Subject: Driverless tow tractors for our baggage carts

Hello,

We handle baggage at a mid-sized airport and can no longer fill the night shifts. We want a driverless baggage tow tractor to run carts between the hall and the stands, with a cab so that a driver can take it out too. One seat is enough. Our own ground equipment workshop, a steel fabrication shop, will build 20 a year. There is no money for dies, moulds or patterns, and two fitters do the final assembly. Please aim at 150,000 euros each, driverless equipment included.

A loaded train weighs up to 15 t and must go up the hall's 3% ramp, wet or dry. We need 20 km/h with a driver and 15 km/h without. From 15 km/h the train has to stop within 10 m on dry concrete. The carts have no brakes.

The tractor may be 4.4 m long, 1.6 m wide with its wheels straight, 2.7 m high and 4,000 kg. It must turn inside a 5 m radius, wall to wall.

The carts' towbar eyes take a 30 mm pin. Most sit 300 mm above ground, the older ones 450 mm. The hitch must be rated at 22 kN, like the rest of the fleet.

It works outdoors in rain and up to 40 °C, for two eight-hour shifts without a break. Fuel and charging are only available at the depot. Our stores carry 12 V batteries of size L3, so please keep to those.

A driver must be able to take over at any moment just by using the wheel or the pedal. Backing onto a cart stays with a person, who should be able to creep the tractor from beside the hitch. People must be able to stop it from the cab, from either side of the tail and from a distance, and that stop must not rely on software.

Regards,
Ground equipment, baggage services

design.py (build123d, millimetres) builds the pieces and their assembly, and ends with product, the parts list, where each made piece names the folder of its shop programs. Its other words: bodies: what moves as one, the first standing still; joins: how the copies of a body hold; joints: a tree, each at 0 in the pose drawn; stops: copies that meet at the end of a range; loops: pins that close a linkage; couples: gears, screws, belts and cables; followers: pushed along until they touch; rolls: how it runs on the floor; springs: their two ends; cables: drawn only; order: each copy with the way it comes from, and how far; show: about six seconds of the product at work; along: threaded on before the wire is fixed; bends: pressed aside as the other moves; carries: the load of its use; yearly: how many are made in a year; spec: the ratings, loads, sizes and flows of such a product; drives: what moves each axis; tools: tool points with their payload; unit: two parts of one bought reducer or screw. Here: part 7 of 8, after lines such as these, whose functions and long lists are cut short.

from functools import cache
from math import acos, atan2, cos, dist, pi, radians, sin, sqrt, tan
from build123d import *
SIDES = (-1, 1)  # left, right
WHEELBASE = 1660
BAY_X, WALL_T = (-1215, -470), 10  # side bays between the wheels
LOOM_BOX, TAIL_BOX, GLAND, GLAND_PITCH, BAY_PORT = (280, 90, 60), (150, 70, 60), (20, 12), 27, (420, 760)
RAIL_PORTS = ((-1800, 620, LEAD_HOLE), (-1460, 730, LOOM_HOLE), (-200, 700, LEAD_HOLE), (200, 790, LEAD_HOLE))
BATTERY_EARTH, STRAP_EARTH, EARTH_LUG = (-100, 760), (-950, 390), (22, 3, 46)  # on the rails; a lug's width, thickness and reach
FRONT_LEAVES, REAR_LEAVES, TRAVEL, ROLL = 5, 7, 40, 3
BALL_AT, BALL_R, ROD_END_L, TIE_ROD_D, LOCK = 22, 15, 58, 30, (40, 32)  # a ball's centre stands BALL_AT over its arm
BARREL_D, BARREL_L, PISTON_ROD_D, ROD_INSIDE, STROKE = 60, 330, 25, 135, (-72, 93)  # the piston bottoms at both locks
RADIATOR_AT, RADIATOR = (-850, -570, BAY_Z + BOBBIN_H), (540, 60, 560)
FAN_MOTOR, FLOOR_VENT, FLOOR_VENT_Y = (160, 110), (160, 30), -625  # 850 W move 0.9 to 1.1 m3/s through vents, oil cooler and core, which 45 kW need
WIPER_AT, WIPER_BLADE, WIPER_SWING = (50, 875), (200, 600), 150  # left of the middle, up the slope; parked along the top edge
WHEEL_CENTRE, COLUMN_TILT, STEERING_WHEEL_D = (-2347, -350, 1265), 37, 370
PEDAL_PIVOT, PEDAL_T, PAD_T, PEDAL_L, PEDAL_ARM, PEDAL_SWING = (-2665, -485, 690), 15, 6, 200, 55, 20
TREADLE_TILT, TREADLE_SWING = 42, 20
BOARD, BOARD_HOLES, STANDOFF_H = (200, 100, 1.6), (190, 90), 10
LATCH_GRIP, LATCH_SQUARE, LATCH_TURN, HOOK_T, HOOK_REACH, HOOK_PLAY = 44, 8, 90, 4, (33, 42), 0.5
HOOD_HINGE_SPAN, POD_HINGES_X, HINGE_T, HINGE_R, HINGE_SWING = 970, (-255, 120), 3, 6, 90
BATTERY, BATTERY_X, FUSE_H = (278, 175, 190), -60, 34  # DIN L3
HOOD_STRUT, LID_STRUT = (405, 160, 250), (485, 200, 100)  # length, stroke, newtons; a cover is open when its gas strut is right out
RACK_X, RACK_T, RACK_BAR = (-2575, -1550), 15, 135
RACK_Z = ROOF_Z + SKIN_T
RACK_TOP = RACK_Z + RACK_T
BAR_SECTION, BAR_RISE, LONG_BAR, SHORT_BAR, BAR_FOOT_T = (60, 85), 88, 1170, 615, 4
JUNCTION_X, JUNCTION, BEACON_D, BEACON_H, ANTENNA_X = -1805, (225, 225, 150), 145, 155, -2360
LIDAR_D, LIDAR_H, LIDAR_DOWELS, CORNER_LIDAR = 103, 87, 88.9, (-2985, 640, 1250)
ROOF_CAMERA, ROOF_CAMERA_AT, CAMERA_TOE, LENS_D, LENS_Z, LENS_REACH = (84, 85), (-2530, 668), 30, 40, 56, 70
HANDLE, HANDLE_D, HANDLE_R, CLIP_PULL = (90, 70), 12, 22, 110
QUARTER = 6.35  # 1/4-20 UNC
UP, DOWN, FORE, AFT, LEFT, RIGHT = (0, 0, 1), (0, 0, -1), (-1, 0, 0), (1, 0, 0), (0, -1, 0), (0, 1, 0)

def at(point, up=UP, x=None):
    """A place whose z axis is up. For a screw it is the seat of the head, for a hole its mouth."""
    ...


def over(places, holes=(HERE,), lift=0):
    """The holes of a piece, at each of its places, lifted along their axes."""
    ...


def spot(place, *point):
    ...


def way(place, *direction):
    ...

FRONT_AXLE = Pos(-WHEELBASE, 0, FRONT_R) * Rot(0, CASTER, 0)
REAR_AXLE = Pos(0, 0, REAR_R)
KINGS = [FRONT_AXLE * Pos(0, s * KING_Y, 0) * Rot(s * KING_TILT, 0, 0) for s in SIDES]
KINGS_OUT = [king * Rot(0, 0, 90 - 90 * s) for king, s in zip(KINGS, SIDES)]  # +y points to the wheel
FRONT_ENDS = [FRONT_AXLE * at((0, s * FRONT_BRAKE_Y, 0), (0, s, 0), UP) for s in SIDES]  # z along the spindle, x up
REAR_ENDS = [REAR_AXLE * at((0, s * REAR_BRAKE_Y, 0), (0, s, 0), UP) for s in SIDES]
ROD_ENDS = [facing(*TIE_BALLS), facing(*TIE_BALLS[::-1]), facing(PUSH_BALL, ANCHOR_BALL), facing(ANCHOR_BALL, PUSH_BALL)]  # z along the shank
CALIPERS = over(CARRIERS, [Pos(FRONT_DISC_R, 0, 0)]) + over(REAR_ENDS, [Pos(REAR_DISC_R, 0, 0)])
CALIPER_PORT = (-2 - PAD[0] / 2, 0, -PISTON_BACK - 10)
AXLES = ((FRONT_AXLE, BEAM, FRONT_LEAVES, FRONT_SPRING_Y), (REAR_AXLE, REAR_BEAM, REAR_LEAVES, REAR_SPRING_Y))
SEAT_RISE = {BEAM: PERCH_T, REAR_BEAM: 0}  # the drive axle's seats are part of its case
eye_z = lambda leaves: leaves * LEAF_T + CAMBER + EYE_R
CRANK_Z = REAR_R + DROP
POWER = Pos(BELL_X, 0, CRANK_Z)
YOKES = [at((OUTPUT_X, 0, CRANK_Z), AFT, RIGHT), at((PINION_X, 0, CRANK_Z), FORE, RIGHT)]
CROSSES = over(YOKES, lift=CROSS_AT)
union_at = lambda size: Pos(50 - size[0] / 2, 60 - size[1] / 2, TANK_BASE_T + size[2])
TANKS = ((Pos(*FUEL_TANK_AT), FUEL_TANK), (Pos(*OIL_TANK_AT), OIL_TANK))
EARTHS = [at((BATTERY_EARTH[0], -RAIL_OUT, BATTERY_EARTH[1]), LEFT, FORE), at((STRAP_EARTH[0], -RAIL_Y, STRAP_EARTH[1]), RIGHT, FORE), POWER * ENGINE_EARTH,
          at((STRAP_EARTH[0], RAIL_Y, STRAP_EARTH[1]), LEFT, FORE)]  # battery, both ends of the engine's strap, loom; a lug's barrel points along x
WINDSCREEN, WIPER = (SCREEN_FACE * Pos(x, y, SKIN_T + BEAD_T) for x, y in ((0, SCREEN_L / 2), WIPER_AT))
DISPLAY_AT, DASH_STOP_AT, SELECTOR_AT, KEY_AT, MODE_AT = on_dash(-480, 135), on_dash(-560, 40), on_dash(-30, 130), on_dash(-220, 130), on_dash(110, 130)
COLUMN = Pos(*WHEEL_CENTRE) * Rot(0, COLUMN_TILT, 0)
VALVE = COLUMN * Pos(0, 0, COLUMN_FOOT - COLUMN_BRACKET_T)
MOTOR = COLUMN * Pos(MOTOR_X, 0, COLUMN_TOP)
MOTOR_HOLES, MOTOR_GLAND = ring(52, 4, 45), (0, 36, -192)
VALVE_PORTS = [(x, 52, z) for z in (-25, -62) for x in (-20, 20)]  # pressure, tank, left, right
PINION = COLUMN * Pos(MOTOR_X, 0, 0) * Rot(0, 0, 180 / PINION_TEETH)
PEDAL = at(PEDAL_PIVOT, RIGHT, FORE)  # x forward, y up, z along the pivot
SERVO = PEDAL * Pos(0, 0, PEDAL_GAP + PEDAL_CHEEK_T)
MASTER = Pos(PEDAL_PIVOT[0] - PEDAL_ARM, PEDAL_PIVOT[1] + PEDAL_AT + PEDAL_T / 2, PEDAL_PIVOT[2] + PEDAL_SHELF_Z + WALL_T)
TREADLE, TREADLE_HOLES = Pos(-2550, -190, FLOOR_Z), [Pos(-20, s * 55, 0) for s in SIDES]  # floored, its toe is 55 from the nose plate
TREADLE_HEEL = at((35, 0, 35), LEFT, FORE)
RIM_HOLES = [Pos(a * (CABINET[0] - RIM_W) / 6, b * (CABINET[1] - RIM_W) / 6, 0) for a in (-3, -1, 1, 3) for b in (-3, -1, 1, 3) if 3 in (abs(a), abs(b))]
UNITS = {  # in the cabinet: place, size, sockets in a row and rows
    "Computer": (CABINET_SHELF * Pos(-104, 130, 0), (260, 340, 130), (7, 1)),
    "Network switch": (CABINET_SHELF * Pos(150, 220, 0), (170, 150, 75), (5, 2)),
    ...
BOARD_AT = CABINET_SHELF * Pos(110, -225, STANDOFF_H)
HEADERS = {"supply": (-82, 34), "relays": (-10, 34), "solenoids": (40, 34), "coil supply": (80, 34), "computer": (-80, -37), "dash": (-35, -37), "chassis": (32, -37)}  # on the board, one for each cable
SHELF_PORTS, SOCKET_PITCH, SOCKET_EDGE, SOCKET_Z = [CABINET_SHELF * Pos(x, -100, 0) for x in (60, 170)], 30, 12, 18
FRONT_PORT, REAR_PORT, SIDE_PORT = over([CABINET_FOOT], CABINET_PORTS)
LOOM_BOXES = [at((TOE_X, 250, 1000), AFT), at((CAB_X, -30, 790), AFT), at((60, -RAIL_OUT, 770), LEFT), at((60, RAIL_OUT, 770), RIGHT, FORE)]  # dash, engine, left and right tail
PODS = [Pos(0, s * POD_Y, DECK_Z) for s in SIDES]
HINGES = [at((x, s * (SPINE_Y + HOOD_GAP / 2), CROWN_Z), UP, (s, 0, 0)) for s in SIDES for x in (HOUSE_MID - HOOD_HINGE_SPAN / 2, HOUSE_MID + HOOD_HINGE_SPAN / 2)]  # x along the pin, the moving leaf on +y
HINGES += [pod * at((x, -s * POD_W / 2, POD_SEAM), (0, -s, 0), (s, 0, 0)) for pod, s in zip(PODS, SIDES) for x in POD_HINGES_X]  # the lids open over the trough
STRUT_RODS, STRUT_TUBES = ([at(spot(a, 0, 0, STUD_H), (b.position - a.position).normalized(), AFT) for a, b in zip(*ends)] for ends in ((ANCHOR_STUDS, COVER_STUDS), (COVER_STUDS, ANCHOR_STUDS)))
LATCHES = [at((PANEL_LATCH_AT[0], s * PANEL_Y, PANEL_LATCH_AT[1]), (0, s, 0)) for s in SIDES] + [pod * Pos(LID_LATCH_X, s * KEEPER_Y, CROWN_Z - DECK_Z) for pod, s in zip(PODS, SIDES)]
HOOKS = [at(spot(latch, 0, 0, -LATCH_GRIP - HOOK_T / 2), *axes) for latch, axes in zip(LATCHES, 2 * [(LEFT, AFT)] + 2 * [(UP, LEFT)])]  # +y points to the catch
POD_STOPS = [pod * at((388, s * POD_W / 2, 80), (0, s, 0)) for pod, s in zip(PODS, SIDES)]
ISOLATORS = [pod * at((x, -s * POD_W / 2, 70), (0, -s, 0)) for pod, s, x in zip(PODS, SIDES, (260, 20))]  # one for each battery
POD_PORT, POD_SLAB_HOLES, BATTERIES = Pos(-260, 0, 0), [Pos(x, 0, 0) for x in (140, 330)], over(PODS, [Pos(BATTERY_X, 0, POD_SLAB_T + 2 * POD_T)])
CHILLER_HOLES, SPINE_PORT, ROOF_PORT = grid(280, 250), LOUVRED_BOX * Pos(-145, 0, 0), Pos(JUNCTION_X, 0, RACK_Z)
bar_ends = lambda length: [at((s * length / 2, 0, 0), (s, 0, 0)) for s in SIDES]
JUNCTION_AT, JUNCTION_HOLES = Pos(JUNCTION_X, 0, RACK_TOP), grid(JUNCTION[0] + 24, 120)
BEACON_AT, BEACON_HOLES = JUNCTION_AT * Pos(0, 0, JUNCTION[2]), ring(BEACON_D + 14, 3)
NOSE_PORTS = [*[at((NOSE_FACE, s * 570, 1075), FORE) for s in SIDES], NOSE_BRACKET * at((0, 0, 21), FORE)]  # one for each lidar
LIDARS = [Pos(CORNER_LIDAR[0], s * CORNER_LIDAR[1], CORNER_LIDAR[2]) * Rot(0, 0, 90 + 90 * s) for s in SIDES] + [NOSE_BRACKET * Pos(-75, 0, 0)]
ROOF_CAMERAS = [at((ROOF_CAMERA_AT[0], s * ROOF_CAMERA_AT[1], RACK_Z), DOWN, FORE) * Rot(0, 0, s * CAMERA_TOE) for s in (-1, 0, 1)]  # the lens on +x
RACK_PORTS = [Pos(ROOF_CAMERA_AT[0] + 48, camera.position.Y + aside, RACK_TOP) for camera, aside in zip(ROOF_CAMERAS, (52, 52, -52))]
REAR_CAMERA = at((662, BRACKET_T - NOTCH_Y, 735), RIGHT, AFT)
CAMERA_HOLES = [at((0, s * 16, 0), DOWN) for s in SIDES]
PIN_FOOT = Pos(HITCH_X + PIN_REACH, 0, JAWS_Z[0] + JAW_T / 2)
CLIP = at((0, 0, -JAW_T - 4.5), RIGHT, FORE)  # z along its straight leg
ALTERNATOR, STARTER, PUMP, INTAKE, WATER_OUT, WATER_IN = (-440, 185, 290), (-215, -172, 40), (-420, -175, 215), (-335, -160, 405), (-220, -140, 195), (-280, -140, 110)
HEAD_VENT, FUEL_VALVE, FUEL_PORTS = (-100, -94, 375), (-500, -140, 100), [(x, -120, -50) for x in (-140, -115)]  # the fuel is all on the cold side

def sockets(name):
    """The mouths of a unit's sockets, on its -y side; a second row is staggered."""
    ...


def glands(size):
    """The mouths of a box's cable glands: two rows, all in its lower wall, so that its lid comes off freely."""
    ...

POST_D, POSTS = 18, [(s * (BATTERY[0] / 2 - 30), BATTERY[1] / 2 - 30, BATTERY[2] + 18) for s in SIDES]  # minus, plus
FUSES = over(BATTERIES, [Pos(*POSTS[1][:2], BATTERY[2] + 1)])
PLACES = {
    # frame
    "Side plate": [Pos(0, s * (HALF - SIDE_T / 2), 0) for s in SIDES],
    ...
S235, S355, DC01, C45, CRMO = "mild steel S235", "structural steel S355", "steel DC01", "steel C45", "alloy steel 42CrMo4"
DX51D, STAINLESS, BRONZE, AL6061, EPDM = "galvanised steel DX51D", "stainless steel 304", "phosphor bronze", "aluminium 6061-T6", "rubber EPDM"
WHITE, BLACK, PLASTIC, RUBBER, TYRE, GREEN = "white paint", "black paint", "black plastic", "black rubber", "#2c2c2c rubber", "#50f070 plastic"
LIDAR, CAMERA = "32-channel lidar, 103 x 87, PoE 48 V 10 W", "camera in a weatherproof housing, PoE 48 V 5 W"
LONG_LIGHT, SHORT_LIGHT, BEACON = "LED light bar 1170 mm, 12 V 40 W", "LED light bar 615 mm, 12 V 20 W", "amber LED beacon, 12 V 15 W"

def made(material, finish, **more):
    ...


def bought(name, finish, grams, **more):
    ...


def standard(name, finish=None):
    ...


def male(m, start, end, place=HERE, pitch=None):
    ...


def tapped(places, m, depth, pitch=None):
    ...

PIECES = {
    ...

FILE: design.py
    "Right lid wrap": made(DC01, WHITE),
    "Inner lid cheek": made(DC01, WHITE),
    "Outer lid cheek": made(DC01, WHITE),
    "Pod rib": made(DC01, WHITE),
    "Lid pull": bought("recessed pull with finger lip 100 x 50, die-cast zinc", WHITE, 140),
    "Pull rivet": standard("RIVET 4x4", WHITE),
    "Lid lug": made(S235, WHITE),
    "Lid keeper": made(S235, "zinc steel"),
    "Keeper bolt": standard("ISO4017 M8x16"),
    "Pod slab": made(S235, BLACK),
    "Pod slab bolt": standard("ISO4017 M12x65"),
    "Battery tray": made(DC01, "zinc steel"),
    "Battery": bought("lead-acid battery 12 V 70 Ah, DIN L3", PLASTIC, 19000),
    "Battery clamp": made(DC01, "zinc steel"),
    "Clamp bolt": standard("ISO4017 M8x70"),
    "Main fuse": bought("battery terminal clamp with 250 A slow fuse and cover", "red plastic", 160),
    "Kit fuse": bought("battery terminal clamp with 80 A fuse and cover", "red plastic", 160),
    # roof, lights and sensors
    "Roof rack": made(AL6061, BLACK),
    "Rack bolt": standard("ISO4017 M8x16"),
    "Roof seal": bought("self-adhesive seal ring, closed-cell EPDM foam, 70 x 90 x 21", RUBBER, 8, material="foam"),
    "Bar foot": made(S235, BLACK),
    "Bar foot screw": standard("ISO7380 M8x16", "blackened steel"),
    "Long light bar": bought(LONG_LIGHT, BLACK, 4200, threads=tapped(bar_ends(LONG_BAR), 8, 16)),
    "Long lens": bought(LONG_LIGHT, GREEN, 500),
    "Short light bar": bought(SHORT_LIGHT, BLACK, 2300, threads=tapped(bar_ends(SHORT_BAR), 8, 16)),
    "Short lens": bought(SHORT_LIGHT, GREEN, 260),
    "Bar end screw": standard("ISO7380 M8x16", "blackened steel"),
    "Junction box": bought("sealed junction box, 225 x 225 x 150, with terminal block and three Ethernet couplers", WHITE, 2800, threads=tapped(over(BEACON_HOLES, lift=JUNCTION[2]), 4, 12)),
    "Antenna": bought("combined satellite and radio antenna with two leads, 5 V 0.2 W", "dark grey plastic", 400),
    "Roof unit screw": standard("ISO7380 M6x16"),
    "Beacon base": bought(BEACON, PLASTIC, 350),
    "Beacon lens": bought(BEACON, "#e08a10 plastic", 250),
    "Beacon screw": standard("ISO7380 M4x12"),
    "Lidar": bought(LIDAR, "aluminium", 870, threads=tapped([at((0, 0, 0), DOWN)], QUARTER, 10)),
    "Lidar window": bought(LIDAR, "#1c2030 plastic", 55),
    "Lidar dowel": standard("ISO2338 4x10"),
    "Diamond pin": bought("diamond locating dowel pin, hardened and ground, press shank 4 s6 x 5, head 3.95 x 5", "stainless steel", 1),
    "Lidar screw": bought("button head screw 1/4-20 x 1/2", "stainless steel", 4, threads=[male(QUARTER, 0, -12.7)]),
    "Lidar arm": made(S235, WHITE),
    "Lidar arm bolt": standard("ISO4017 M8x16"),
    "Lidar shelf": made(S235, WHITE),
    "Lidar shelf screw": standard("ISO7380 M6x12", "blackened steel"),
    "Nose bracket": made(S235, BLACK),
    "Nose bracket bolt": standard("ISO4017 M8x16"),
    "Roof camera": bought(CAMERA, WHITE, 420, threads=tapped(CAMERA_HOLES, 4, 10)),
    "Camera lens": bought(CAMERA, PLASTIC, 80),
    "Rear camera": bought("sealed camera, PoE 48 V 3 W", PLASTIC, 180, threads=tapped(CAMERA_HOLES, 4, 10)),
    "Roof camera screw": standard("ISO7380 M4x22"),
    "Camera arm": made(S235, "zinc steel"),
    "Rear camera screw": standard("ISO7380 M4x12", "blackened steel"),
    "Camera arm bolt": standard("ISO4017 M8x20"),
    "Lamp grommet": bought("lamp grommet, 4 inch", "dark grey rubber", 70, material="rubber EPDM"),
    "Tail lamp": bought("LED stop and tail lamp, 4 inch, 12 V 4 W", "#d0281e plastic", 180),
    "Reversing lamp": bought("LED reversing lamp, 4 inch, 12 V 6 W", "white plastic", 180),
    "Headlamp": bought("LED headlamp, 4 inch, 12 V 20 W", "white plastic", 260),
    "Horn": bought("horn, 12 V 40 W", BLACK, 260, threads=[male(8, 0, -8)]),
    "Reversing alarm": bought("reversing alarm, 12 V 5 W", PLASTIC, 160, threads=[male(8, 0, -8)]),
}
for name, piece in PIECES.items():
    if "bought" not in piece:
        piece["folder"] = name.lower().replace(" ", "_").replace("-", "_")


def copies(*names, side=0, end=0):
    """Copies by piece or by their own name; side -1 keeps the left ones and 1 the right, end -1 the front ones and 1 the rear."""
    found = [copy for name in names for copy in ([f"{name}-{k + 1}" for k in range(len(PLACES[name]))] if name in PLACES else [name])]
    return [copy for copy in found if place_of(copy).position.Y * side >= 0 and (place_of(copy).position.X + WHEELBASE / 2) * end >= 0]


def place_of(copy):
    name, _, number = copy.rpartition("-")
    return PLACES[name][int(number) - 1]


def join(how, pieces, *others):
    """Each copy of pieces is joined to the nearest copy of each of the others."""
    nearest = lambda copy, other: min(copies(other), key=lambda c: (place_of(c).position - place_of(copy).position).length)
    return [[copy, nearest(copy, other), how] for copy in copies(*pieces.split(", ")) for other in others]


def put(come, travel, *names, **only):
    """One step for each copy, from that direction."""
    return [{"put": [copy], "from": come, "travel": travel} for copy in copies(*names, **only)]


def fit(travel, *names, **only):
    """Copies that go in along their own z axis; those of one piece that come from the same way share a step."""
    steps = {}
    for copy in copies(*names, **only):
        come = tuple(round(v * travel / abs(travel), 6) + 0 for v in way(place_of(copy), *UP))
        steps.setdefault((copy.rpartition("-")[0], come), {"put": [], "from": come, "travel": abs(travel)})["put"].append(copy)
    return list(steps.values())


def reach(travel, onward, *names, **only):
    """Copies that go in along their own z axis in a tight place; onward(position) gives the moves that then take them outside."""
    return [{"put": [copy], "path": [way(place_of(copy), 0, 0, travel), *onward(place_of(copy).position)]} for copy in copies(*names, **only)]


outward = lambda p: [(0, 700 if p.Y > 0 else -700, 0)]
from_shaft = lambda p: [(0, 0, 700 if p.Z > CRANK_Z else -700)]
from_bell = lambda p: [(0, 2 * p.Y, 2 * (p.Z - CRANK_Z))]
from_column = lambda p: [(0, 1200 if p.Y > WHEEL_CENTRE[1] else -500, 0)]
from_below = lambda p: [(-200, 0, 0), (0, 0, -700)] if p.X > 0 else [(0, 0, -700)]


def unit(come, travel, *names, **only):
    """The parts of one bought unit, in one step."""
    return [{"put": copies(*names, **only), "from": come, "travel": travel}]


def group(name, come, travel, steps):
    return [{"group": name, "steps": steps}, {"put": [f"@{name}"], "from": come, "travel": travel}]


def hinge(name, on, moves, place, axis=UP, **more):
    return {"name": name, "type": "hinge", "on": on, "moves": moves, "at": place.position, "axis": way(place, *axis), **more}


HANDS = (("left", -1, 1), ("right", 1, 2))  # name, side, number of its copies
KNUCKLE = ("Carrier", "Upper lug", "Kingpin", "Kingpin lock", "Kingpin shim", "Spindle", "Spindle lock", "Spindle bolt", "Inner bearing cone", "Outer bearing cone", "Spindle washer", "Spindle nut", "Caliper", "Caliper bolt", "Sensor magnet")
FRONT_HUB = ("Front hub", "Inner bearing cup", "Outer bearing cup", "Hub seal", "Grease cap", "Front stud", "Front disc", "Front rim", "Front tyre", "Front wheel nut")
on_balls = lambda *numbers: [f"{name}-{n}" for n in numbers for name in ("Rod end ball", "Ball nut")]
rod_ends = lambda *numbers: [f"{name}-{n}" for n in numbers for name in ("Rod end", "Rod end nut")]
numbered = lambda name, first, count: [f"{name}-{first + k}" for k in range(count)]
COVERS = [f"{hand} {cover}" for cover in ("hood", "lid") for hand, s, n in HANDS]
STRUT_PARTS = [{"rod": f"{name} rod-{n}", "tube": f"{name} tube-{n}"} for name in ("Strut", "Lid strut") for n in (1, 2)]  # one for each cover

BODIES = {
    "frame": ["Nose plate-1"],
    "front axle": copies("Axle beam", "Kingpin boss", "Cylinder lug", "Spring perch", "Kingpin bush", "Kingpin seal", "Grease nipple", "Front spring", "Front leaf pack", "Front U-bolt", "Front clamp plate", "U-bolt nut", "Sensor bracket", "Sensor bracket screw", "Angle sensor", "Angle sensor screw", end=-1) + on_balls(4),
    "left knuckle": copies(*KNUCKLE, "Left steering arm", side=-1, end=-1) + on_balls(1, 3),
    "right knuckle": copies(*KNUCKLE, "Right steering arm", side=1, end=-1) + on_balls(2),
    **{f"{hand} front wheel": copies(*FRONT_HUB, side=s) for hand, s, n in HANDS},
    "tie rod": ["Tie rod-1", *rod_ends(1, 2)],
    "cylinder": ["Cylinder barrel-1", *rod_ends(4)],
    "piston": ["Cylinder rod-1", *rod_ends(3)],
    "rear axle": copies("Drive axle", "Rear spring", "Rear leaf pack", "Rear U-bolt", "Rear clamp plate", "U-bolt nut", "Rear caliper", "Caliper bolt", end=1),
    **{f"{hand} rear wheel": copies("Rear hub", "Rear disc", "Rear rim", "Rear tyre", "Rear wheel nut", side=s) for hand, s, n in HANDS},
    "crown wheel": ["Crown wheel-1"],
    "bevel shaft": ["Bevel shaft-1"],
    "pinion": ["Axle pinion-1", "Flange yoke-2", *numbered("Yoke bolt", 5, 4)],
    "rear cross": ["Cross-2"],
    "stub yoke": ["Stub yoke-1"],
    "slip yoke": ["Slip yoke-1"],
    "front cross": ["Cross-1"],
    "output": ["Output flange-1", "Flange yoke-1", *numbered("Yoke bolt", 1, 4)],
    "crank": copies("Crankshaft", "Torque converter"),
    "column": copies("Column shaft", "Column bearing inner", "Key", "Column gear", "Gear screw", "Steering wheel", "Wheel washer", "Wheel nut", "Valve spool"),
    "steering pinion": copies("Steering motor shaft", "Motor pinion", "Pinion screw"),
    "pedal": copies("Brake pedal", "Pedal pad", "Pedal bush"),
    "brake lever": copies("Brake servo shaft", "Servo lever", "Lever screw", "Push pin"),
    "push rod": ["Push rod-1"],
    "treadle": ["Treadle plate-1"],
    "wiper": copies("Wiper spindle", "Wiper arm"),
    "hitch pin": copies("Hitch pin", "Pin handle"),
    "hitch clip": ["Hitch clip-1"],
    **{f"{hand} hood": [f"Hood-{n}", f"Hood former-{n}", f"Ball stud-{n + 2}", *numbered("Hinge leaf", 2 * n - 1, 2), *copies("Hood rib", "Hood rivet", side=s)] for hand, s, n in HANDS},
    **{f"{hand} lid": [*numbered("Hinge leaf", 2 * n + 3, 2), *numbered("Pod rib", 2 * n + 3, 2), *copies(f"{hand.title()} lid wrap", "Inner lid cheek", "Outer lid cheek", "Lid pull", "Pull rivet", "Lid lug", "Lid rivet", side=s),
                       f"Lid ball stud-{n + 2}", f"Latch body-{n + 2}", f"Latch nut-{n + 2}"] for hand, s, n in HANDS},
    **{f"{cover} latch": [f"Latch {part}-{n}" for part in ("spindle", "hook", "screw")] for n, cover in enumerate(COVERS, 1)},
    **{f"{cover} strut {part}": [copy] for cover, parts in zip(COVERS, STRUT_PARTS) for part, copy in parts.items()},
}

JOINTS = [
    *[{"name": f"{name} suspension", "type": "turn-slide", "on": "frame", "moves": f"{name} axle", "at": spot(axle, 0, 0, beam / 2 + SEAT_RISE[beam] + eye_z(leaves)), "axis": UP, "about": AFT,
       "range": {"slide": [-TRAVEL, TRAVEL], "turn": [-ROLL, ROLL]}} for name, (axle, beam, leaves, y) in zip(("front", "rear"), AXLES)],
    hinge("left kingpin", "front axle", "left knuckle", KINGS[0], range=[-LOCK[1], LOCK[0]]),
    hinge("right kingpin", "front axle", "right knuckle", KINGS[1], range=[-LOCK[0], LOCK[1]]),
    {**hinge("tie rod end", "left knuckle", "tie rod", ROD_ENDS[0]), "type": "ball"},
    {**hinge("cylinder eye", "front axle", "cylinder", ROD_ENDS[3]), "type": "ball"},
    {**hinge("steering cylinder", "cylinder", "piston", ROD_ENDS[3]), "type": "slide", "range": list(STROKE)},
    *[hinge(f"{hand} front wheel", f"{hand} knuckle", f"{hand} front wheel", FRONT_ENDS[n - 1], (0, 0, -s)) for hand, s, n in HANDS],
    *[hinge(f"{hand} rear wheel", "rear axle", f"{hand} rear wheel", REAR_ENDS[n - 1], (0, 0, -s)) for hand, s, n in HANDS],
    hinge("pinion", "rear axle", "pinion", YOKES[1], DOWN),
    hinge("bevel shaft", "rear axle", "bevel shaft", REAR_AXLE, AFT),
    hinge("crown wheel", "rear axle", "crown wheel", REAR_AXLE, LEFT),
    hinge("output", "frame", "output", YOKES[0]),
    hinge("front cross", "output", "front cross", CROSSES[0], AFT),
    hinge("slip yoke", "front cross", "slip yoke", CROSSES[0], RIGHT),
    {**hinge("slip", "slip yoke", "stub yoke", CROSSES[0]), "type": "slide", "range": [-18, 20]},
    hinge("rear cross", "stub yoke", "rear cross", CROSSES[1], RIGHT),
    hinge("crank", "frame", "crank", POWER, AFT),
    hinge("steering column", "frame", "column", COLUMN),  # endless, as on any metering valve
    hinge("steering pinion", "frame", "steering pinion", PINION),
    hinge("brake lever", "frame", "brake lever", PEDAL, range=[0, PEDAL_SWING]),
    hinge("brake pedal", "frame", "pedal", PEDAL, range=[0, PEDAL_SWING]),
    {**hinge("push rod", "frame", "push rod", MASTER), "type": "slide", "range": [0, 24]},
    hinge("treadle", "frame", "treadle", TREADLE * TREADLE_HEEL, range=[0, TREADLE_SWING], holds_by=["Treadle-1", "Treadle plate-1"]),  # the unit's own springs keep it at idle
    hinge("wiper", "frame", "wiper", WIPER, DOWN, range=[0, WIPER_SWING]),
    {**hinge("hitch pin", "frame", "hitch pin", PIN_FOOT), "type": "slide", "range": [0, 340], "comes_out": True, "holds_by": "hand", "after": {"hitch clip": CLIP_PULL}},
    {**hinge("hitch clip", "hitch pin", "hitch clip", PIN_FOOT * CLIP), "type": "slide", "range": [0, CLIP_PULL], "comes_out": True, "holds_by": ["Hitch clip-1", "Hitch pin-1"]},
    # A hood weighs on its hinges with 30 N m shut and 4 open; its strut gives 19 and 20, carries it from 30 degrees on, and locks when right out.
    # A lid weighs with 26 N m shut and passes centre at 55 degrees; its strut's oil slows it all the way, and open it hangs on the strut with 160 N.
    *[hinge(cover, "frame", cover, HINGES[2 * k] * Pos(0, 0, HINGE_R + 0.5), AFT, range=[0, HINGE_SWING], after={f"{cover} latch": LATCH_TURN}, holds_by=list(STRUT_PARTS[k].values())) for k, cover in enumerate(COVERS)],
    *[hinge(f"{cover} latch", cover if "lid" in cover else "frame", f"{cover} latch", HOOKS[k], DOWN, range=[0, LATCH_TURN], holds_by=[f"Latch {part}-{k + 1}" for part in ("body", "spindle")]) for k, cover in enumerate(COVERS)],
    *[{**hinge(f"{cover} strut end", cover, f"{cover} strut tube", tube), "type": "ball"} for cover, tube in zip(COVERS, STRUT_TUBES)],
    *[{**hinge(f"{cover} strut", f"{cover} strut tube", f"{cover} strut rod", tube), "type": "slide", "range": [0, strut[0] - (tube.position - rod_end.position).length]}
      for cover, strut, rod_end, tube in zip(COVERS, 2 * [HOOD_STRUT] + 2 * [LID_STRUT], STRUT_RODS, STRUT_TUBES)],
]

# Hexagon bolts are class 10.9, button heads 8.8. Those without a lock nut go in with thread locker, the rack's with sealant; neither is listed as a join
JOINS = [
    # frame, hitch, axle and knuckles: MAG fillet welds
    *join("weld", "Frame rail, Cab side", "Front bumper", "Cab floor"), *join("weld", "Frame rail, Side plate", "Tail plate"), *join("weld", "Cab side, Front bumper", "Nose plate"),
    *join("weld", "Skirt, Cab side", "Side plate"), *join("weld", "Cab side, Waist rail", "Bulkhead"), *join("weld", "Bulkhead", "Cab floor"),
    *[[a, b, "weld"] for hand, s, n in HANDS for a, b in (
        (f"{hand.title()} deck-1", f"Frame rail-{n}"), (f"{hand.title()} deck-1", f"Side plate-{n}"), (f"{hand.title()} bay floor-1", f"Frame rail-{n}"), ("Trough floor-1", f"Frame rail-{n}"),
        *[(wall, other) for wall in numbered("Bay wall", 2 * n - 1, 2) for other in (f"Frame rail-{n}", f"{hand.title()} bay floor-1", f"Side plate-{n}")])],
    ["Nose guard-1", "Front bumper-1", "weld"], ["Nose guard-2", "Nose plate-1", "weld"], *join("weld", "Mount shelf, Hanger block", "Frame rail"), *join("weld", "Hanger cheek", "Hanger block"),
    *join("weld", "Column bracket, Pivot cheek, Servo cheek, Master shelf", "Nose plate"),
    *join("weld", "Hitch box", "Hitch flange", "Hitch end"), *join("weld", "Jaw, Bottom jaw", "Jaw back"), *join("weld", "Jaw post", "Jaw"), *join("weld", "Pin handle", "Hitch pin"),
    *join("weld", "Kingpin boss, Cylinder lug, Spring perch", "Axle beam"), *join("weld", "Upper lug, Left steering arm, Right steering arm", "Carrier"), *join("weld", "Pedal pad", "Brake pedal"),

    *join("weld", "Column flange", "Column tube"), *join("weld", "Hip guard foot", "Hip guard"), *join("weld", "Tail pipe", "Silencer"),
    # cab, tanks and covers: MAG and TIG seams
    *join("weld", "Front pillar", "Front sill", "Roof rail", "Screen frame"), *join("weld", "Rear pillar", "Rear sill", "Roof rail", "Rear wall"), *join("weld", "Roof rail", "Roof"),
    ["Header-1", "Front pillar-1", "weld"], ["Header-1", "Front pillar-2", "weld"], ["Header-2", "Rear pillar-1", "weld"], ["Header-2", "Rear pillar-2", "weld"],
    *join("weld", "Front sill, Rear sill", "Cab flange"), *join("weld", "Left dash cheek, Right dash cheek", "Dash"),
    *[j for n, tank in enumerate(("Fuel tank", "Oil tank"), 1) for j in join("weld", f"{tank} side, {tank} shell", f"{tank} base") + join("weld", f"{tank} side, Filler neck-{n}", f"{tank} shell")],
    *join("weld", "Filter seat", "Oil tank shell"), *join("weld", "Drain boss", "Oil tank base"),
    *[[rib, sheet, "weld"] for hand, s, n in HANDS for name, first, sheet in (("Hood rib", -1, f"Hood-{n}"), ("Pod rib", -1, f"{hand.title()} pod-1"), ("Pod rib", 3, f"Inner lid cheek-{n}")) for rib in numbered(name, 2 * n + first, 2)],
    *join("weld", "House wall", "Spine"), *[[f"{web}-{n}", f"{sheet}-{n}", "weld"] for n in (1, 2) for web, sheet in (("Hood former", "Hood"), ("Lid lug", "Outer lid cheek"))],
    *join("weld", "Box wrap-2, Box top, Box foot-2", "Box wrap-1"), *join("weld", "Box top, Box foot-1", "Box wrap-2"), *join("weld", "Box partition", "Box wrap-1", "Box wrap-2"),
    *[[f"{name}-{n}", f"{hand.title()} lid wrap-1", "weld"] for hand, s, n in HANDS for name in ("Inner lid cheek", "Outer lid cheek", "Lid lug")],
    *join("weld", "Cabinet front", "Cabinet back"), *join("weld", "Left cabinet wall, Right cabinet wall, Cabinet rim", "Cabinet front", "Cabinet back"), ["Shelf ledge-1", "Cabinet front-1", "weld"], ["Shelf ledge-2", "Cabinet back-1", "weld"],
    # the glass is bonded with polyurethane on primer, the magnet with epoxy; the foam seals are self-adhesive
    *join("glue", "Screen bead", "Screen frame", "Windscreen"), *join("glue", "Window bead", "Rear wall", "Rear window"), *join("glue", "Sensor magnet", "Kingpin"),
    *join("glue", "Roof seal", "Roof"), *join("glue", "Radiator seal", "Left bay floor"), *join("glue", "Cooler seal", "Computer cooler"),
    # pressed in
    *join("press", "Kingpin lock", "Upper lug"), *join("press", "Spindle lock", "Spindle"), *[[f"Shackle bush-{k // 2 + 1}", plate, "press"] for k, plate in enumerate(copies("Shackle plate"))],
    *join("press", "Kingpin bush", "Kingpin boss"), *join("press", "Kingpin seal", "Kingpin bush"), *join("press", "Inner bearing cup, Outer bearing cup, Hub seal, Grease cap, Front stud", "Front hub"), *join("press", "Pedal bush", "Brake pedal"), *join("press", "Push pin", "Servo lever"), *join("press", "Wiper arm", "Wiper spindle"),
    *join("press", "Column bush", "Column flange"), *join("press", "Column bearing outer", "Drive plate"), *join("press", "Column bearing inner", "Column shaft"), *join("press", "Key", "Column shaft"),
    *join("press", "Filler cap", "Filler neck"), *join("press", "Fuel pickup", "Fuel tank shell"), *join("press", "Oil pickup", "Oil tank shell"),
    *[[plug, tube, "press"] for plug, tube in zip(copies("Blanking plug"), [*sorted(2 * copies("Front pillar")), *sorted(2 * copies("Rear pillar")), *copies("Roof rail")])],
    *[[bush, wall, "press"] for bush, wall in zip(copies("Cable bush"), copies(
        "Cabinet front", "Cabinet back", "Right cabinet wall", "Cabinet shelf", "Spine", "Roof", "Left deck", "Right deck", "Cab floor", "Cab floor", "Bulkhead", "Frame rail", "Bay wall", "Cabinet shelf"))],
    *[[grommet, wall, "press"] for grommet, wall in zip(copies("Lead grommet"), [*sorted(2 * copies("Frame rail")), *3 * copies("Nose plate"), *3 * copies("Roof rack")])],
    *join("press", "Stay grommet", "Radiator stay"), *join("press", "Hose grommet", "Radiator baffle"), *join("press", "Dash plug, Dash blank", "Dash"), *join("press", "Spine nut", "Spine"), *join("press", "Hatch nut", "Right cabinet wall"), *join("clamp", "Main fuse, Kit fuse", "Battery"), *join("clamp", "Pipe clamp", "Tail pipe"),
    *[[grommet, "Tail plate-1" if k < 4 else "Nose plate-1", "press"] for k, grommet in enumerate(copies("Lamp grommet"))], *join("press", "Tail lamp, Reversing lamp, Headlamp", "Lamp grommet"),
    *[[pin, base, "press"] for name in ("Lidar dowel", "Diamond pin") for pin, base in zip(copies(name), copies("Lidar shelf", "Nose bracket"))],
]

KING_UP, AXLE_UP, COLUMN_UP = [way(king, *UP) for king in KINGS], way(FRONT_AXLE, *UP), way(COLUMN, *UP)


def rod_end_steps(n, ball, travel):
    return put(-way(ROD_ENDS[n - 1], *UP), travel, f"Rod end nut-{n}") + unit(-way(ROD_ENDS[n - 1], *UP), travel, f"Rod end-{n}", f"Rod end ball-{ball}")


def wheel_end_steps(hand, s, n):
    out, inward = (0, s, 0), (0, -s, 0)
    return [
        *group(f"{hand} knuckle", way(KINGS_OUT[n - 1], *RIGHT), 300, put(out, 50, f"Carrier-{n}") + put(inward, 150, f"Upper lug-{n}", f"{hand.title()} steering arm")),
        *fit(250, f"Kingpin-{n}"), *fit(100, f"Kingpin lock-{n}"), *fit(60, "Spindle", "Spindle bolt", side=s),
        *group(f"{hand} hub", out, 200, [*put(out, 50, f"Front hub-{n}"), *unit(inward, 60, f"Inner bearing cone-{n}", f"Inner bearing cup-{n}"), *put(inward, 40, f"Hub seal-{n}"),
                                         *unit(out, 60, f"Outer bearing cone-{n}", f"Outer bearing cup-{n}"), *fit(90, "Front stud", side=s)]),
        *fit(120, "Spindle washer", "Spindle nut", "Spindle lock", "Grease cap", "Front disc", side=s), *put(way(FRONT_AXLE, *AFT), 120, f"Caliper-{n}"),
    ]


def spring_steps(name, up, end):
    return [*unit(up, 200, f"{name} spring-1", f"{name} leaf pack-1"), *unit(up, 200, f"{name} spring-2", f"{name} leaf pack-2"), *put(up, 300, f"{name} U-bolt"), *put(-Vector(up), 100, f"{name} clamp plate"), *fit(60, "U-bolt nut", end=end),
            *[step for n in (end + 2, end + 3) for step in group(f"shackle {n}", UP, 200, fit(50, f"Shackle bush-{n}") + fit(-50, f"Shackle plate-{2 * n - 1}") + fit(50, f"Shackle plate-{2 * n}"))],
            *fit(110, "Shackle bolt", end=end), *fit(40, "Shackle nut", end=end)]


def tank_steps(tank, n, welded=(), screwed=()):
    return group(tank.lower(), UP, 900, [*put(UP, 50, f"{tank} base", f"{tank} shell"), *put(LEFT, 60, f"{tank} side-1"), *put(RIGHT, 60, f"{tank} side-2"),
                                         *fit(60, *welded, f"Filler neck-{n}", f"Filler cap-{n}"), *fit(500, f"{tank.split()[0]} pickup", *screwed)])


def switch_steps(*names):
    return [step for copy in copies(*names) for step in fit(80, copy) + fit(60, join("", copy, "Switch nut")[0][1])]


def hinge_steps(first):
    return [step for n in range(first, first + 4) for step in unit(way(HINGES[n - 1], *UP), 60, f"Hinge base-{n}", f"Hinge leaf-{n}")]


def latch_steps(n):
    out = way(LATCHES[n - 1], *UP)
    return unit(out, 80, f"Latch body-{n}", f"Latch spindle-{n}") + put(-out, 60, f"Latch nut-{n}", f"Latch hook-{n}", f"Latch screw-{n}")


def strut_steps(n, bracket, stud):
    return group(f"strut {n}", UP, 600, put(UP, 50, bracket) + unit(AFT, 30, stud, *STRUT_PARTS[n - 1].values()))


def cover_steps(name, steps):
    """A cover is lowered a little ahead of its place, and pushed back until its ball snaps into the strut."""
    return [{"group": name, "steps": steps}, {"put": [f"@{name}"], "path": [(-12, 0, 0), (0, 0, 500)]}]


ORDER = [
    # frame
    {"put": ["Front bumper-1"]}, *put(UP, 200, "Nose plate"), *put(FORE, 200, "Nose guard"), *put(UP, 1200, "Frame rail"), *put(AFT, 200, "Tail plate"), *put(UP, 400, "Trough floor"), *put(UP, 500, "Mount shelf"),
    *fit(100, "Hanger block", "Hanger cheek"), *put(DOWN, 100, "Left bay floor", "Right bay floor"), *put(UP, 800, "Bay wall"), *put(UP, 1000, "Cab floor", "Bulkhead", "Left deck", "Right deck", "Waist rail"),
    *put(AFT, 200, "Pivot cheek", "Servo cheek", "Master shelf", "Column bracket"), *put(LEFT, 200, "Cab side-1", "Side plate-1", "Skirt-1"), *put(RIGHT, 200, "Cab side-2", "Side plate-2", "Skirt-2"),
    *put(DOWN, 600, "Ballast slab"), *fit(220, "Ballast bolt"), *fit(60, "Bump stop", "Horn", "Reversing alarm", *numbered("Cable bush", 9, 9), *numbered("Lead grommet", 1, 7), "Loom box", "Tail box", "Loom box screw"), *fit(60, "Engine mount", "Mount lower bolt", "Radiator mount", "Radiator lower bolt"),
    *fit(40, *[f"Earth {part}-{n}" for part in ("lug", "washer", "bolt") for n in (1, 2, 4)]),
    # driver's place
    *group("pedal", AFT, 200, fit(50, "Brake pedal", "Pedal bush", "Pedal pad")), *fit(50, "Pedal pin", "Pedal nut"),
    *group("brake lever", AFT, 200, fit(50, "Servo lever", "Push pin")), *unit(RIGHT, 100, "Brake servo", "Brake servo shaft"), *fit(30, "Servo bolt", "Lever screw"),
    *unit(UP, 500, "Master cylinder", "Push rod"), *fit(30, "Master bolt", "Proportioning valve", "Brake switch"), {"put": copies("Treadle", "Treadle plate"), "path": [(0, 0, 20), (120, 0, 0), (0, 1100, 0)]}, *fit(30, "Treadle bolt"),
    {"put": copies("Steering valve", "Valve spool"), "path": [way(COLUMN, 0, 0, -18), way(COLUMN, 200, 0, 0), (0, 1200, 0)]},
    *group("column tube", COLUMN_UP, 500, put(COLUMN_UP, 50, "Column flange-1", "Column tube", "Column flange-2") + fit(-50, "Column bush")), *reach(130, from_column, "Column foot bolt"),
    *group("dash", COLUMN_UP, 600, [*put(UP, 50, "Dash"), *put(LEFT, 60, "Left dash cheek"), *put(RIGHT, 60, "Right dash cheek"), *fit(60, "Dash plug", "Dash blank", "Display", "Display screw"), *switch_steps("Stop button-1", "Selector", "Key switch", "Parking switch", "Rotary switch", "Horn button")]),
    *fit(30, "Dash screw"),
    *group("steering drive", COLUMN_UP, 500, [*fit(50, "Drive plate"), *unit(COLUMN_UP, 40, "Column bearing inner", "Column bearing outer"), *unit(-COLUMN_UP, 100, "Steering motor", "Steering motor shaft"), *fit(30, "Motor screw", "Bearing washer", "Bearing screw"), *fit(-250, "Column shaft")]),
    *reach(22, from_column, "Drive plate bolt"), *fit(20, "Key-1"), *fit(200, "Column gear", "Motor pinion"), *fit(20, "Gear screw", "Pinion screw"), *fit(200, "Gear guard"), *fit(20, "Guard screw", "Key-2"),
    *fit(100, "Steering wheel", "Wheel washer", "Wheel nut"), *group("hip guard", UP, 700, put(UP, 50, "Hip guard foot-1", "Hip guard") + put(AFT, 50, "Hip guard foot-2")),
    *fit(30, *numbered("Hip guard screw", 1, 2)), *reach(100, outward, *numbered("Hip guard screw", 3, 2)), *put(UP, 700, "Seat"), *fit(750, "Seat bolt"),
    # axles
    *group("front axle", DOWN, 700, [
        *put(UP, 50, "Axle beam"), *put(LEFT, 100, "Kingpin boss-1"), *put(RIGHT, 100, "Kingpin boss-2"), *put(way(FRONT_AXLE, *FORE), 100, "Cylinder lug"), *put(AXLE_UP, 100, "Spring perch"),
        *fit(60, "Kingpin bush", "Kingpin seal", "Kingpin shim", "Grease nipple"),
        *[step for hand in HANDS for step in wheel_end_steps(*hand)], *fit(60, "Caliper bolt", end=-1), *fit(30, "Sensor magnet"),
        *group("angle sensor", AXLE_UP, 150, put(UP, 50, "Sensor bracket") + fit(-30, "Angle sensor") + fit(30, "Angle sensor screw")), *fit(30, "Sensor bracket screw"),
        *group("tie rod", AXLE_UP, 300, put(UP, 50, "Tie rod") + rod_end_steps(1, 1, 80) + rod_end_steps(2, 2, 80)),
        *group("cylinder", AXLE_UP, 300, unit(UP, 50, "Cylinder barrel", "Cylinder rod") + rod_end_steps(3, 3, 80) + rod_end_steps(4, 4, 80)),
        *fit(40, "Ball nut"), *spring_steps("Front", AXLE_UP, -1)]),
    *group("rear axle", DOWN, 900, [
        *unit(UP, 50, "Drive axle", "Rear hub", "Axle pinion", "Bevel shaft", "Crown wheel"), *fit(150, "Rear disc"), *put(UP, 120, "Rear caliper"), *fit(60, "Caliper bolt", end=1), *spring_steps("Rear", UP, 1),
        *unit(FORE, 100, "Flange yoke", "Cross", "Slip yoke", "Stub yoke"), *reach(22, outward, *numbered("Yoke bolt", 5, 4))]),
    *put(DOWN, 700, *numbered("Hanger shim", 1, 8)), *[{"put": [shim], "path": [(-60, 0, 0), (0, 0, -700)]} for shim in numbered("Hanger shim", 9, 8)],
    *fit(150, "Hanger bolt"), *reach(45, from_below, "Hanger nut"),
    # engine and what serves it
    *group("power unit", UP, 1000, [*unit(UP, 50, "Engine", "Crankshaft"), *unit(AFT, 100, "Transmission", "Torque converter", "Output flange"), *reach(45, from_bell, "Bell bolt"), *fit(40, "Earth lug-3", "Earth washer-3", "Earth bolt-3"),
                                    *put(RIGHT, 100, "Exhaust stay"), *fit(40, "Exhaust stay bolt"), *put(UP, 150, "Port gasket"),
                                    *group("exhaust", AFT, 400, put(AFT, 100, "Silencer", "Tail pipe") + put(DOWN, 400, "Pipe clamp")), *fit(30, "Silencer bolt", "Exhaust bolt")]),
    *fit(40, "Mount upper bolt"), *reach(22, from_shaft, *numbered("Yoke bolt", 1, 4)),
    *put(UP, 900, "Radiator seal"), *group("radiator", UP, 900, put(UP, 50, "Radiator") + put(RIGHT, 100, "Cooling fan") + put(LEFT, 100, "Oil cooler") + fit(30, "Radiator screw")), *fit(30, "Radiator upper bolt"),
    *put(UP, 900, "Radiator baffle", "Header tank", "Heat shield"), *fit(100, "Hose grommet", "Baffle bolt", "Header tank bolt", "Shield bolt", "Radiator stay", "Stay grommet", "Stay bolt"),
    *tank_steps("Fuel tank", 1), *tank_steps("Oil tank", 2, ("Filter seat", "Drain boss"), ("Return filter", "Filter bolt", "Drain plug")), *fit(30, "Tank bolt"), *put(UP, 400, "Air cleaner"), *fit(30, "Air cleaner bolt"),
    # cabinet
    *group("cabinet", UP, 800, [
        *put(UP, 50, "Right cabinet wall"), *fit(30, "Hatch nut"), *put(LEFT, 100, "Cabinet front", "Cabinet back", "Left cabinet wall"), *put(UP, 500, "Shelf ledge", "Cabinet rim"), *fit(30, *numbered("Cable bush", 1, 3))]),
    *fit(800, "Cabinet bolt"), *put(UP, 800, "Power unit", "Fuse box", "Inertial unit"), *fit(800, "Floor unit screw"),
    *put(UP, 500, "Cabinet shelf"), *fit(500, *numbered("Cabinet screw", 1, 4), "Cable bush-4", "Cable bush-18", "Computer", "Network switch", "Safety relay", "Motor controller", "Standoff", "Interface board"),
    *fit(500, "Shelf unit screw", "Board screw"), *fit(50, "Cabinet seal", "Cabinet lid", *numbered("Cabinet screw", 5, len(RIM_HOLES))),
    *[{"put": [copy], "path": [(0, 20, 0), (0, 0, 800)]} for copy in copies("Hatch seal", "Fuse hatch")], *fit(200, "Hatch screw"),
    # cab and roof
    *group("cab", UP, 1000, [
        *put(UP, 50, "Front sill"), *put(DOWN, 100, "Cab flange-1"), *put(UP, 100, "Front pillar"), *put(AFT, 100, "Roof rail", "Rear pillar"), *put(DOWN, 100, "Rear sill", "Cab flange-2"), *put(UP, 100, "Header"),
        *fit(100, "Screen frame"), *put(AFT, 100, "Rear wall"), *put(UP, 100, "Roof"), *fit(30, "Blanking plug", "Cable bush-6", "Roof seal"),
        {"group": "monitor", "steps": put(UP, 50, "Monitor stand") + fit(50, "Monitor", "Monitor screw")}, {"put": ["@monitor"], "path": [(0, 0, 10), (400, 0, 0), (0, 800, 0)]}, *fit(900, "Stand bolt"),
        *[{"put": [bead], "in_place": "poured"} for bead in copies("Screen bead", "Window bead")], *fit(100, "Windscreen", "Rear window"),
        *unit(way(WIPER, *DOWN), 100, "Wiper motor", "Wiper spindle"), *fit(60, "Wiper nut", "Wiper arm"),
        *group("rack", UP, 400, [
            *put(UP, 50, "Roof rack"), *fit(30, *numbered("Lead grommet", 8, 3)), *[step for n in (1, 2, 3) for step in unit(DOWN, 100, f"Roof camera-{n}", f"Camera lens-{n}")], *fit(40, "Roof camera screw", "Bar foot", "Bar foot screw"),
            *[step for bar in ("Long", "Short") for n in (1, 2) for step in unit(UP, 150, f"{bar} light bar-{n}", f"{bar} lens-{n}")], *fit(20, "Bar end screw"),
            *fit(200, "Junction box", "Antenna"), *fit(30, "Roof unit screw"), *unit(UP, 100, "Beacon base", "Beacon lens"), *fit(30, "Beacon screw")]),
        *fit(1000, "Rack bolt")]),
    *[{"put": [shim], "path": [(0, 0, -70), (0, s * 630 - place_of(shim).position.Y, 0), (-200, 0, 0), (0, s * 400, 0)]} for s in SIDES for shim in copies("Cab shim", side=s)],
    *fit(50, "Front cab screw", "Rear cab screw"),
    *put(FORE, 100, "Lidar arm"), *fit(30, "Lidar arm bolt"),
    *[step for n, base in enumerate(copies("Lidar shelf", "Nose bracket"), 1) for step in group(
        f"lidar {n}", FORE, 120, put(UP, 50, base) + fit(30, f"Lidar dowel-{n}", f"Diamond pin-{n}") + unit(UP, 30, f"Lidar-{n}", f"Lidar window-{n}") + fit(30, f"Lidar screw-{n}"))], *fit(30, "Lidar shelf screw", "Nose bracket bolt"),
    # covers
    *[step for hand, s, n in HANDS for step in group(f"{hand} pod", UP, 400, put(UP, 50, f"{hand.title()} pod") + put(UP, 150, *numbered("Pod rib", 2 * n - 1, 2)))],
    *fit(30, "Pod bolt", "Cable bush-7", "Cable bush-8"), *put(UP, 400, "Pod slab"), *fit(200, "Pod slab bolt"),
    *switch_steps("Stop button-2", "Stop button-3", "Inching button", "Isolator"), *put(UP, 400, "Battery tray", "Battery", "Battery clamp"), *fit(200, "Clamp bolt", "Main fuse", "Kit fuse"),
    *put(UP, 600, "Lid keeper"), *fit(200, "Keeper bolt"), *[step for n in (1, 2) for step in strut_steps(n + 2, f"Lid bracket-{n}", f"Lid ball stud-{n}")], *fit(200, *numbered("Strut bracket bolt", 5, 4)),
    *[step for hand, s, n in HANDS for step in cover_steps(f"{hand} lid", [
        *put(UP, 50, f"{hand.title()} lid wrap"), *put((0, -s, 0), 60, f"Inner lid cheek-{n}"), *put(DOWN, 250, *numbered("Pod rib", 2 * n + 3, 2)), *put((0, s, 0), 60, f"Outer lid cheek-{n}"), *put(DOWN, 250, f"Lid lug-{n}"),
        *fit(60, f"Lid pull-{n}", *numbered("Pull rivet", 2 * n - 1, 2), f"Lid ball stud-{n + 2}"), *latch_steps(n + 2)])],
    *hinge_steps(5), *fit(20, "Pod rivet", "Lid rivet"),
    *group("engine house", UP, 600, put(UP, 50, "Spine") + put(FORE, 100, "House wall-1") + put(AFT, 100, "House wall-2") + fit(60, "Spine nut")), *fit(30, "House bolt"),
    *[step for n in (1, 2) for step in strut_steps(n, f"Strut bracket-{n}", f"Ball stud-{n}")], *fit(500, *numbered("Strut bracket bolt", 1, 4)),
    *[step for hand, s, n in HANDS for step in group(f"{hand} panel", (0, s, 0), 200, put(UP, 50, f"{hand.title()} panel") + latch_steps(n))], *fit(30, "Panel bolt", "Cable bush-5"),
    *[step for hand, s, n in HANDS for step in cover_steps(f"{hand} hood", put(UP, 50, f"Hood-{n}") + fit(-60, "Hood rib", side=s) + put(DOWN, 250, f"Hood former-{n}") + fit(60, f"Ball stud-{n + 2}"))],
    *hinge_steps(1), *fit(20, "Spine rivet", "Hood rivet"),
    *put(UP, 500, "Computer cooler", "Cooler seal"), *fit(30, "Cooler screw"),
    *group("louvred box", UP, 500, put(UP, 450, "Box wrap", "Box partition") + put(UP, 60, "Box top") + put(DOWN, 60, "Box foot")), *fit(30, "Box screw"),
    # tail, lamps and wheels
    *group("rear camera", AFT, 300, put(UP, 50, "Camera arm") + fit(60, "Rear camera", "Rear camera screw")), *fit(30, "Camera arm bolt"), *fit(100, "Lamp grommet", "Tail lamp", "Reversing lamp", "Headlamp"),
    *group("hitch box", AFT, 200, put(AFT, 100, "Hitch flange", "Hitch box", "Hitch end")), *fit(80, "Hitch box bolt"),
    *group("jaws", AFT, 200, put(AFT, 200, "Jaw back", "Bottom jaw", "Jaw") + put(UP, 100, "Jaw post")), *fit(160, "Jaw bolt"), *group("hitch pin", UP, 500, put(UP, 100, "Hitch pin", "Pin handle")), *fit(80, "Hitch clip"),
    *[step for end in ("Front", "Rear") for hand, s, n in HANDS for step in unit((0, s, 0), 400, f"{end} rim-{n}", f"{end} tyre-{n}")], *fit(150, "Front wheel nut", "Rear wheel nut"),
]


# ---------------------------------------------------------------- looms and hoses
# Looms are tied or clipped every 300 mm and sealed with mastic in the bushes of cabinet and spine, hoses have crimped unions, and brake lines are steel pipe with hose at the axles: each is one plain run
to = lambda **changes: ("to", changes)  # the point before, with these coordinates changed
fro = lambda **changes: ("fro", changes)  # the same, from the point after


def cable(d, start, *stops, finish=RUBBER):
    """From one terminal to another, each a place whose z leads away from it; a body's name gives it the rest of the way."""
    *stops, end = stops
    body, corners = "frame", []
    for stop in (start.position, spot(start, 0, 0, 4 * d), *stops, spot(end, 0, 0, 4 * d), end.position):
        if isinstance(stop, str):
            body = stop
        else:
            corners.append([body, stop])
    for word, order in (("to", corners), ("fro", corners[::-1])):
        for (_, known), corner in zip(order, order[1:]):
            if isinstance(corner[1], tuple) and corner[1][0] == word:
                corner[1] = Vector(*[corner[1][1].get(axis, value) for axis, value in zip("xyz", known)])
    corners = [corners[0], *[b for a, b in zip(corners, corners[1:]) if dist(tuple(a[1]), tuple(b[1])) > 4]]
    legs = lambda: [Vector(b) - Vector(a) for (_, a), (_, b) in zip(corners, corners[1:])]
    corners = [corners[0], *[corner for corner, u, v in zip(corners[1:], legs(), legs()[1:]) if u.get_angle(v) > 1], corners[-1]]
    ways = [leg.normalized() for leg in legs()]
    through = [["frame", start.position, ways[0]]]
    for (on, p), u, v in zip(corners[1:], ways, ways[1:]):
        setback = 3.6 * d * tan(radians(u.get_angle(v)) / 2)
        through += [[on, Vector(p) - u * setback, u], [on, Vector(p) + v * setback, v]]
    return {"d": d, "finish": finish, "through": [*through, [body, end.position, ways[-1]]]}


def on(place, point, out):
    return at(spot(place, *point), way(place, *out))


def socket(name, k):
    return on(UNITS[name][0], sockets(name)[k], LEFT)


def toward(camera, port):
    """A roof camera's lead leaves its housing on the side of the port."""
    aim = (spot(port, 0, 0, -RACK_T) - camera.position).normalized()
    return at(spot(camera, 0, 0, 30) + aim * ROOF_CAMERA[0] / 2, aim)


def lane(port, k):
    """One of nineteen places side by side in a port."""
    return spot(port * Rot(0, 0, 60 * k if k < 7 else 30 * k + 15), 0 if k == 0 else 12 if k < 7 else 22, 0, 0)


def down(port, k, above, below):
    x, y, _ = lane(port, k)
    return (x, y, above), (x, y, below)


def aft(port, k, first, last):
    _, y, z = lane(port, k)
    return (first, y, z), (last, y, z)


def from_shelf(k, level, port=0):
    """Up from a unit on the shelf, and down through it."""
    return to(z=1200 + 11 * level), *down(SHELF_PORTS[port], k, 1200 + 11 * level, 860 + 10 * level)


def to_floor(k, level, port=0):
    """The same, and down to a unit on the cabinet's floor."""
    return *from_shelf(k, level, port), fro(z=860 + 10 * level)


def to_dash(k, y):
    """Out of the cabinet, down the riser and along the floor to the nose."""
    return *aft(FRONT_PORT, k, -2110, -2240), (-2315, y, 385), to(x=-2755)


def to_engine(k, x):
    return aft(REAR_PORT, k, -1690, x)


def to_engine_box(k, x, z):
    """Through the bulkhead, and up into the box from below."""
    return *to_engine(k, x), to(z=z), fro(z=z)


def to_roof(k):
    """Out of the cabinet's side, up the right rear pillar, under the roof and through the junction box's floor."""
    x, y, z = lane(SIDE_PORT, k)
    u, v, _ = lane(ROOF_PORT, k)
    return (x, y - 70, z), to(y=650 + 4 * k), to(z=2050), (u, v, 2050), at((u, v, RACK_TOP), DOWN)


def along_bay(s, k, last):
    """Out through a frame rail, and aft through the side bay."""
    (x, z, _), (y, height) = RAIL_PORTS[1], BAY_PORT
    u, v, _ = lane(Pos(0, 0, 0) * Rot(0, 0, 15), k) * 1.25
    return (x + u, s * 240, z + v), to(y=s * (y + u)), (BAY_X[0] - 80, s * (y + u), height + v), to(x=last)


def under_cab(port, k, y, high):
    """Down through the floor, aft, and up behind the riser."""
    return *down(port, k, high, 310), (-2270, y, 310), (-2160, y, 660)


plug = lambda name: on(BOARD_AT, (*HEADERS[name], BOARD[2] + 8.5), UP)
gland = lambda box, k, row=0: on(LOOM_BOXES[box], glands(LOOM_BOX if box < 2 else TAIL_BOX)[row][k], LEFT)
tail_gland = lambda s, k, row=0: gland(2 + (s > 0), 2 - s * (k - 2), row)  # counted from the front
junction = lambda out, along, z=14: on(JUNCTION_AT * Rot(0, 0, out), (JUNCTION[0] / 2, along, z), AFT)
back = lambda place, depth=42: on(place, (0, 0, -depth), DOWN)
post = lambda side, pole: on(FUSES[side > 0], (0, 0, FUSE_H), UP) if pole > 0 else on(BATTERIES[side > 0], POSTS[0], UP)
caliper = lambda n: on(CALIPERS[n], CALIPER_PORT, DOWN)
valve = lambda n: on(VALVE, VALVE_PORTS[n], RIGHT)
earth = lambda n: on(EARTHS[n], (EARTH_LUG[2], 0, 7.2), AFT)
fan = lambda rise: on(RADIATOR_FOOT, (0, RADIATOR[1] / 2 + FAN_MOTOR[1], RADIATOR[2] / 2 + rise), RIGHT)
FUEL_UNION, OIL_UNION = [place * union_at(size) for place, size in TANKS]
POD_PORTS, RADIATOR_FOOT, RED = over(PODS, [POD_PORT]), Pos(*RADIATOR_AT), "#b02018 rubber"

CABLES = [
    # batteries, starter and alternator: 12 mm cable is 50 mm2, 10 mm is 35 mm2
    cable(12, post(-1, 1), to(x=105, y=-500), to(z=915), to(x=260), back(ISOLATORS[0]), finish=RED),
    cable(12, on(ISOLATORS[0], (-9, 0, -30), FORE), to(x=-260), *down(POD_PORTS[0], 1, 915, 740), (-380, -420, 740), to(x=-990), fro(y=-330), on(POWER, (-160, -190, 100), LEFT), finish=RED),
    cable(12, post(-1, -1), *down(POD_PORTS[0], 3, 1155, BATTERY_EARTH[1]), fro(x=-266), earth(0)),
    cable(12, earth(2), to(z=STRAP_EARTH[1]), fro(x=-1130), earth(1)),
    cable(12, on(POWER, (-120, -190, 100), LEFT), to(y=-250), to(z=725, x=-1000), to(x=-1180, z=690), to(x=-1380), to(x=-1440, y=-200, z=610), fro(z=610), gland(1, 0), finish=RED),
    cable(12, on(POWER, (-500, ALTERNATOR[1], 141), DOWN), to(x=-1400, y=140, z=590), fro(z=590), gland(1, 4), finish=RED),
    cable(10, post(1, 1), to(y=367), to(x=20, z=1080), back(ISOLATORS[1]), finish=RED),
    cable(10, socket("Power unit", 1), *to_engine(5, -1455), *along_bay(1, 5, -350), *down(POD_PORTS[1], 4, 915, 760)[::-1], to(y=315), on(ISOLATORS[1], (-9, 0, -30), FORE), finish=RED),
    cable(10, socket("Power unit", 0), *to_engine(2, -1470), *along_bay(1, 2, -350), *down(POD_PORTS[1], 1, 1150, 760)[::-1], fro(z=1150), post(1, -1)),
    # the return: power unit, fuse box, engine loom box, right rail
    cable(10, socket("Power unit", 4), to(z=830), fro(z=830), socket("Fuse box", 9)),
    cable(10, socket("Fuse box", 10), to(z=830), to(y=240), (-1780, 160, 800), *to_engine_box(18, -1485, 693), gland(1, 9, 1)),
    cable(12, gland(1, 3), to(z=540), to(x=-1480, y=165), to(x=-1370, z=STRAP_EARTH[1]), to(x=-1230), fro(x=-1130), earth(3)),
    # supplies and data in the cabinet
    cable(12, socket("Fuse box", 8), to(z=860), *to_engine_box(0, -1480, 640), gland(1, 9)),
    cable(9, socket("Fuse box", 7), to(z=875), *to_engine_box(6, -1495, 655), gland(1, 8)),
    cable(10, socket("Fuse box", 6), to(z=845), fro(z=845), socket("Power unit", 5)),
    cable(8, socket("Computer", 6), *to_floor(7, 0), socket("Power unit", 6)),
    cable(6, socket("Network switch", 0), *to_floor(0, 4, 1), socket("Power unit", 3)),
    cable(10, socket("Motor controller", 0), *to_floor(0, 5), socket("Fuse box", 1)),
    cable(7, plug("supply"), *to_floor(9, 1), socket("Fuse box", 2)),
    cable(7, plug("relays"), *to_floor(10, 2), socket("Fuse box", 4)),
    cable(5, socket("Computer", 5), *to_floor(11, 3), socket("Inertial unit", 0)),
    cable(5, socket("Fuse box", 12), to(z=805), to(x=-1710), fro(z=805), socket("Inertial unit", 2)),
    cable(6, socket("Computer", 4), to(z=1430), fro(z=1430), socket("Network switch", 5)),
    # CAN: dash box - board - engine box, with stubs to computer and motor controller
    cable(9, plug("dash"), *from_shelf(12, 8), *to_dash(7, 290), fro(z=800), gland(0, 6)),
    cable(8, plug("chassis"), *from_shelf(5, 12), *to_engine_box(7, -1505, 680), gland(1, 6)),
    cable(5, socket("Computer", 3), to(z=1420), fro(z=1420), plug("computer")),
    cable(5, socket("Computer", 0), to(z=1190), fro(z=1190), socket("Motor controller", 4)),
    # the stop circuit: supply, button loops, and the contacts to solenoids, fuel valve and motor controller
    cable(7, socket("Safety relay", 1), *to_floor(1, 9, 1), socket("Fuse box", 3)),
    cable(5, socket("Safety relay", 2), *from_shelf(2, 13, 1), *to_dash(15, 317), fro(z=800), gland(0, 7)),
    cable(5, socket("Safety relay", 3), *from_shelf(3, 14, 1), *to_engine_box(11, -1515, 700), gland(1, 5)),
    cable(7, socket("Safety relay", 5), to(z=1200), fro(z=1200), plug("coil supply")),
    cable(6, socket("Safety relay", 4), *from_shelf(4, 15, 1), *to_engine(13, -1440), to(z=645), to(y=-164), on(POWER, FUEL_VALVE, LEFT)),
    cable(5, socket("Safety relay", 0), to(z=1440), fro(z=1440), socket("Motor controller", 3)),
    *[cable(5, tail_gland(s, 1, 1), to(z=685), to(y=s * 460), to(z=810), *down(POD_PORTS[s > 0], 12 - 3 * s, 925, 810)[::-1], to(y=s * 635), to(x=200), to(x=260, y=s * 615), fro(y=s * 615), back(stop)) for s, stop in zip(SIDES, POD_STOPS)],
    cable(5, gland(0, 9, 1), to(z=900), to(x=-2680), to(z=1075), to(y=-500), to(x=-2715, y=-545, z=1020), back(DASH_STOP_AT)),
    # lidars and cameras, each on a port of its own
    *[cable(6, socket("Network switch", 1 + n), *from_shelf(7 + n, 16 + n, 1), *to_dash(9 + n, y), to(x=-2748, z=1075), to(y=NOSE_PORTS[n].position.Y), to(x=-2830), to(z=1215), fro(x=-2890), at(LIDARS[n].position + Vector(LIDAR_D / 2, 0, 12), AFT))
      for n, y in enumerate((100, 440))],
    cable(6, socket("Network switch", 3), *from_shelf(9, 18, 1), *to_dash(11, 114)[:-1], to(x=-2560), fro(x=-2660), on(LIDARS[2], (LIDAR_D / 2, 0, 17), AFT)),
    cable(6, socket("Network switch", 4), *from_shelf(10, 19, 1), *to_engine(9, -1445), *along_bay(-1, 2, -380), (-250, -390, 790), to(x=200), to(y=-242), to(x=520, z=735), on(REAR_CAMERA, (-24, 0, 24), FORE)),
    *[cable(6, socket("Network switch", 6 + n), to(z=1280 + 12 * n), *to_roof(2 * n)) for n in range(3)],
    *[cable(6, junction(180, -y), to(x=-2150), to(x=-2270, y=3 * y), to(x=-2435), to(y=port.position.Y, z=2152), *down(port, 0, 2152, RACK_Z - 30), toward(camera, port)) for y, port, camera in zip((-60, 40, 60), RACK_PORTS, ROOF_CAMERAS)],
    # to the driver's place
    cable(10, socket("Motor controller", 1), *from_shelf(1, 6), *to_dash(1, 150), to(z=830), to(x=-2496, y=-40), fro(y=-130), on(MOTOR, MOTOR_GLAND, RIGHT)),
    cable(10, socket("Motor controller", 2), *from_shelf(2, 7), *to_dash(4, 130), to(z=690), fro(y=20), on(SERVO, (0, 0, 205), UP)),
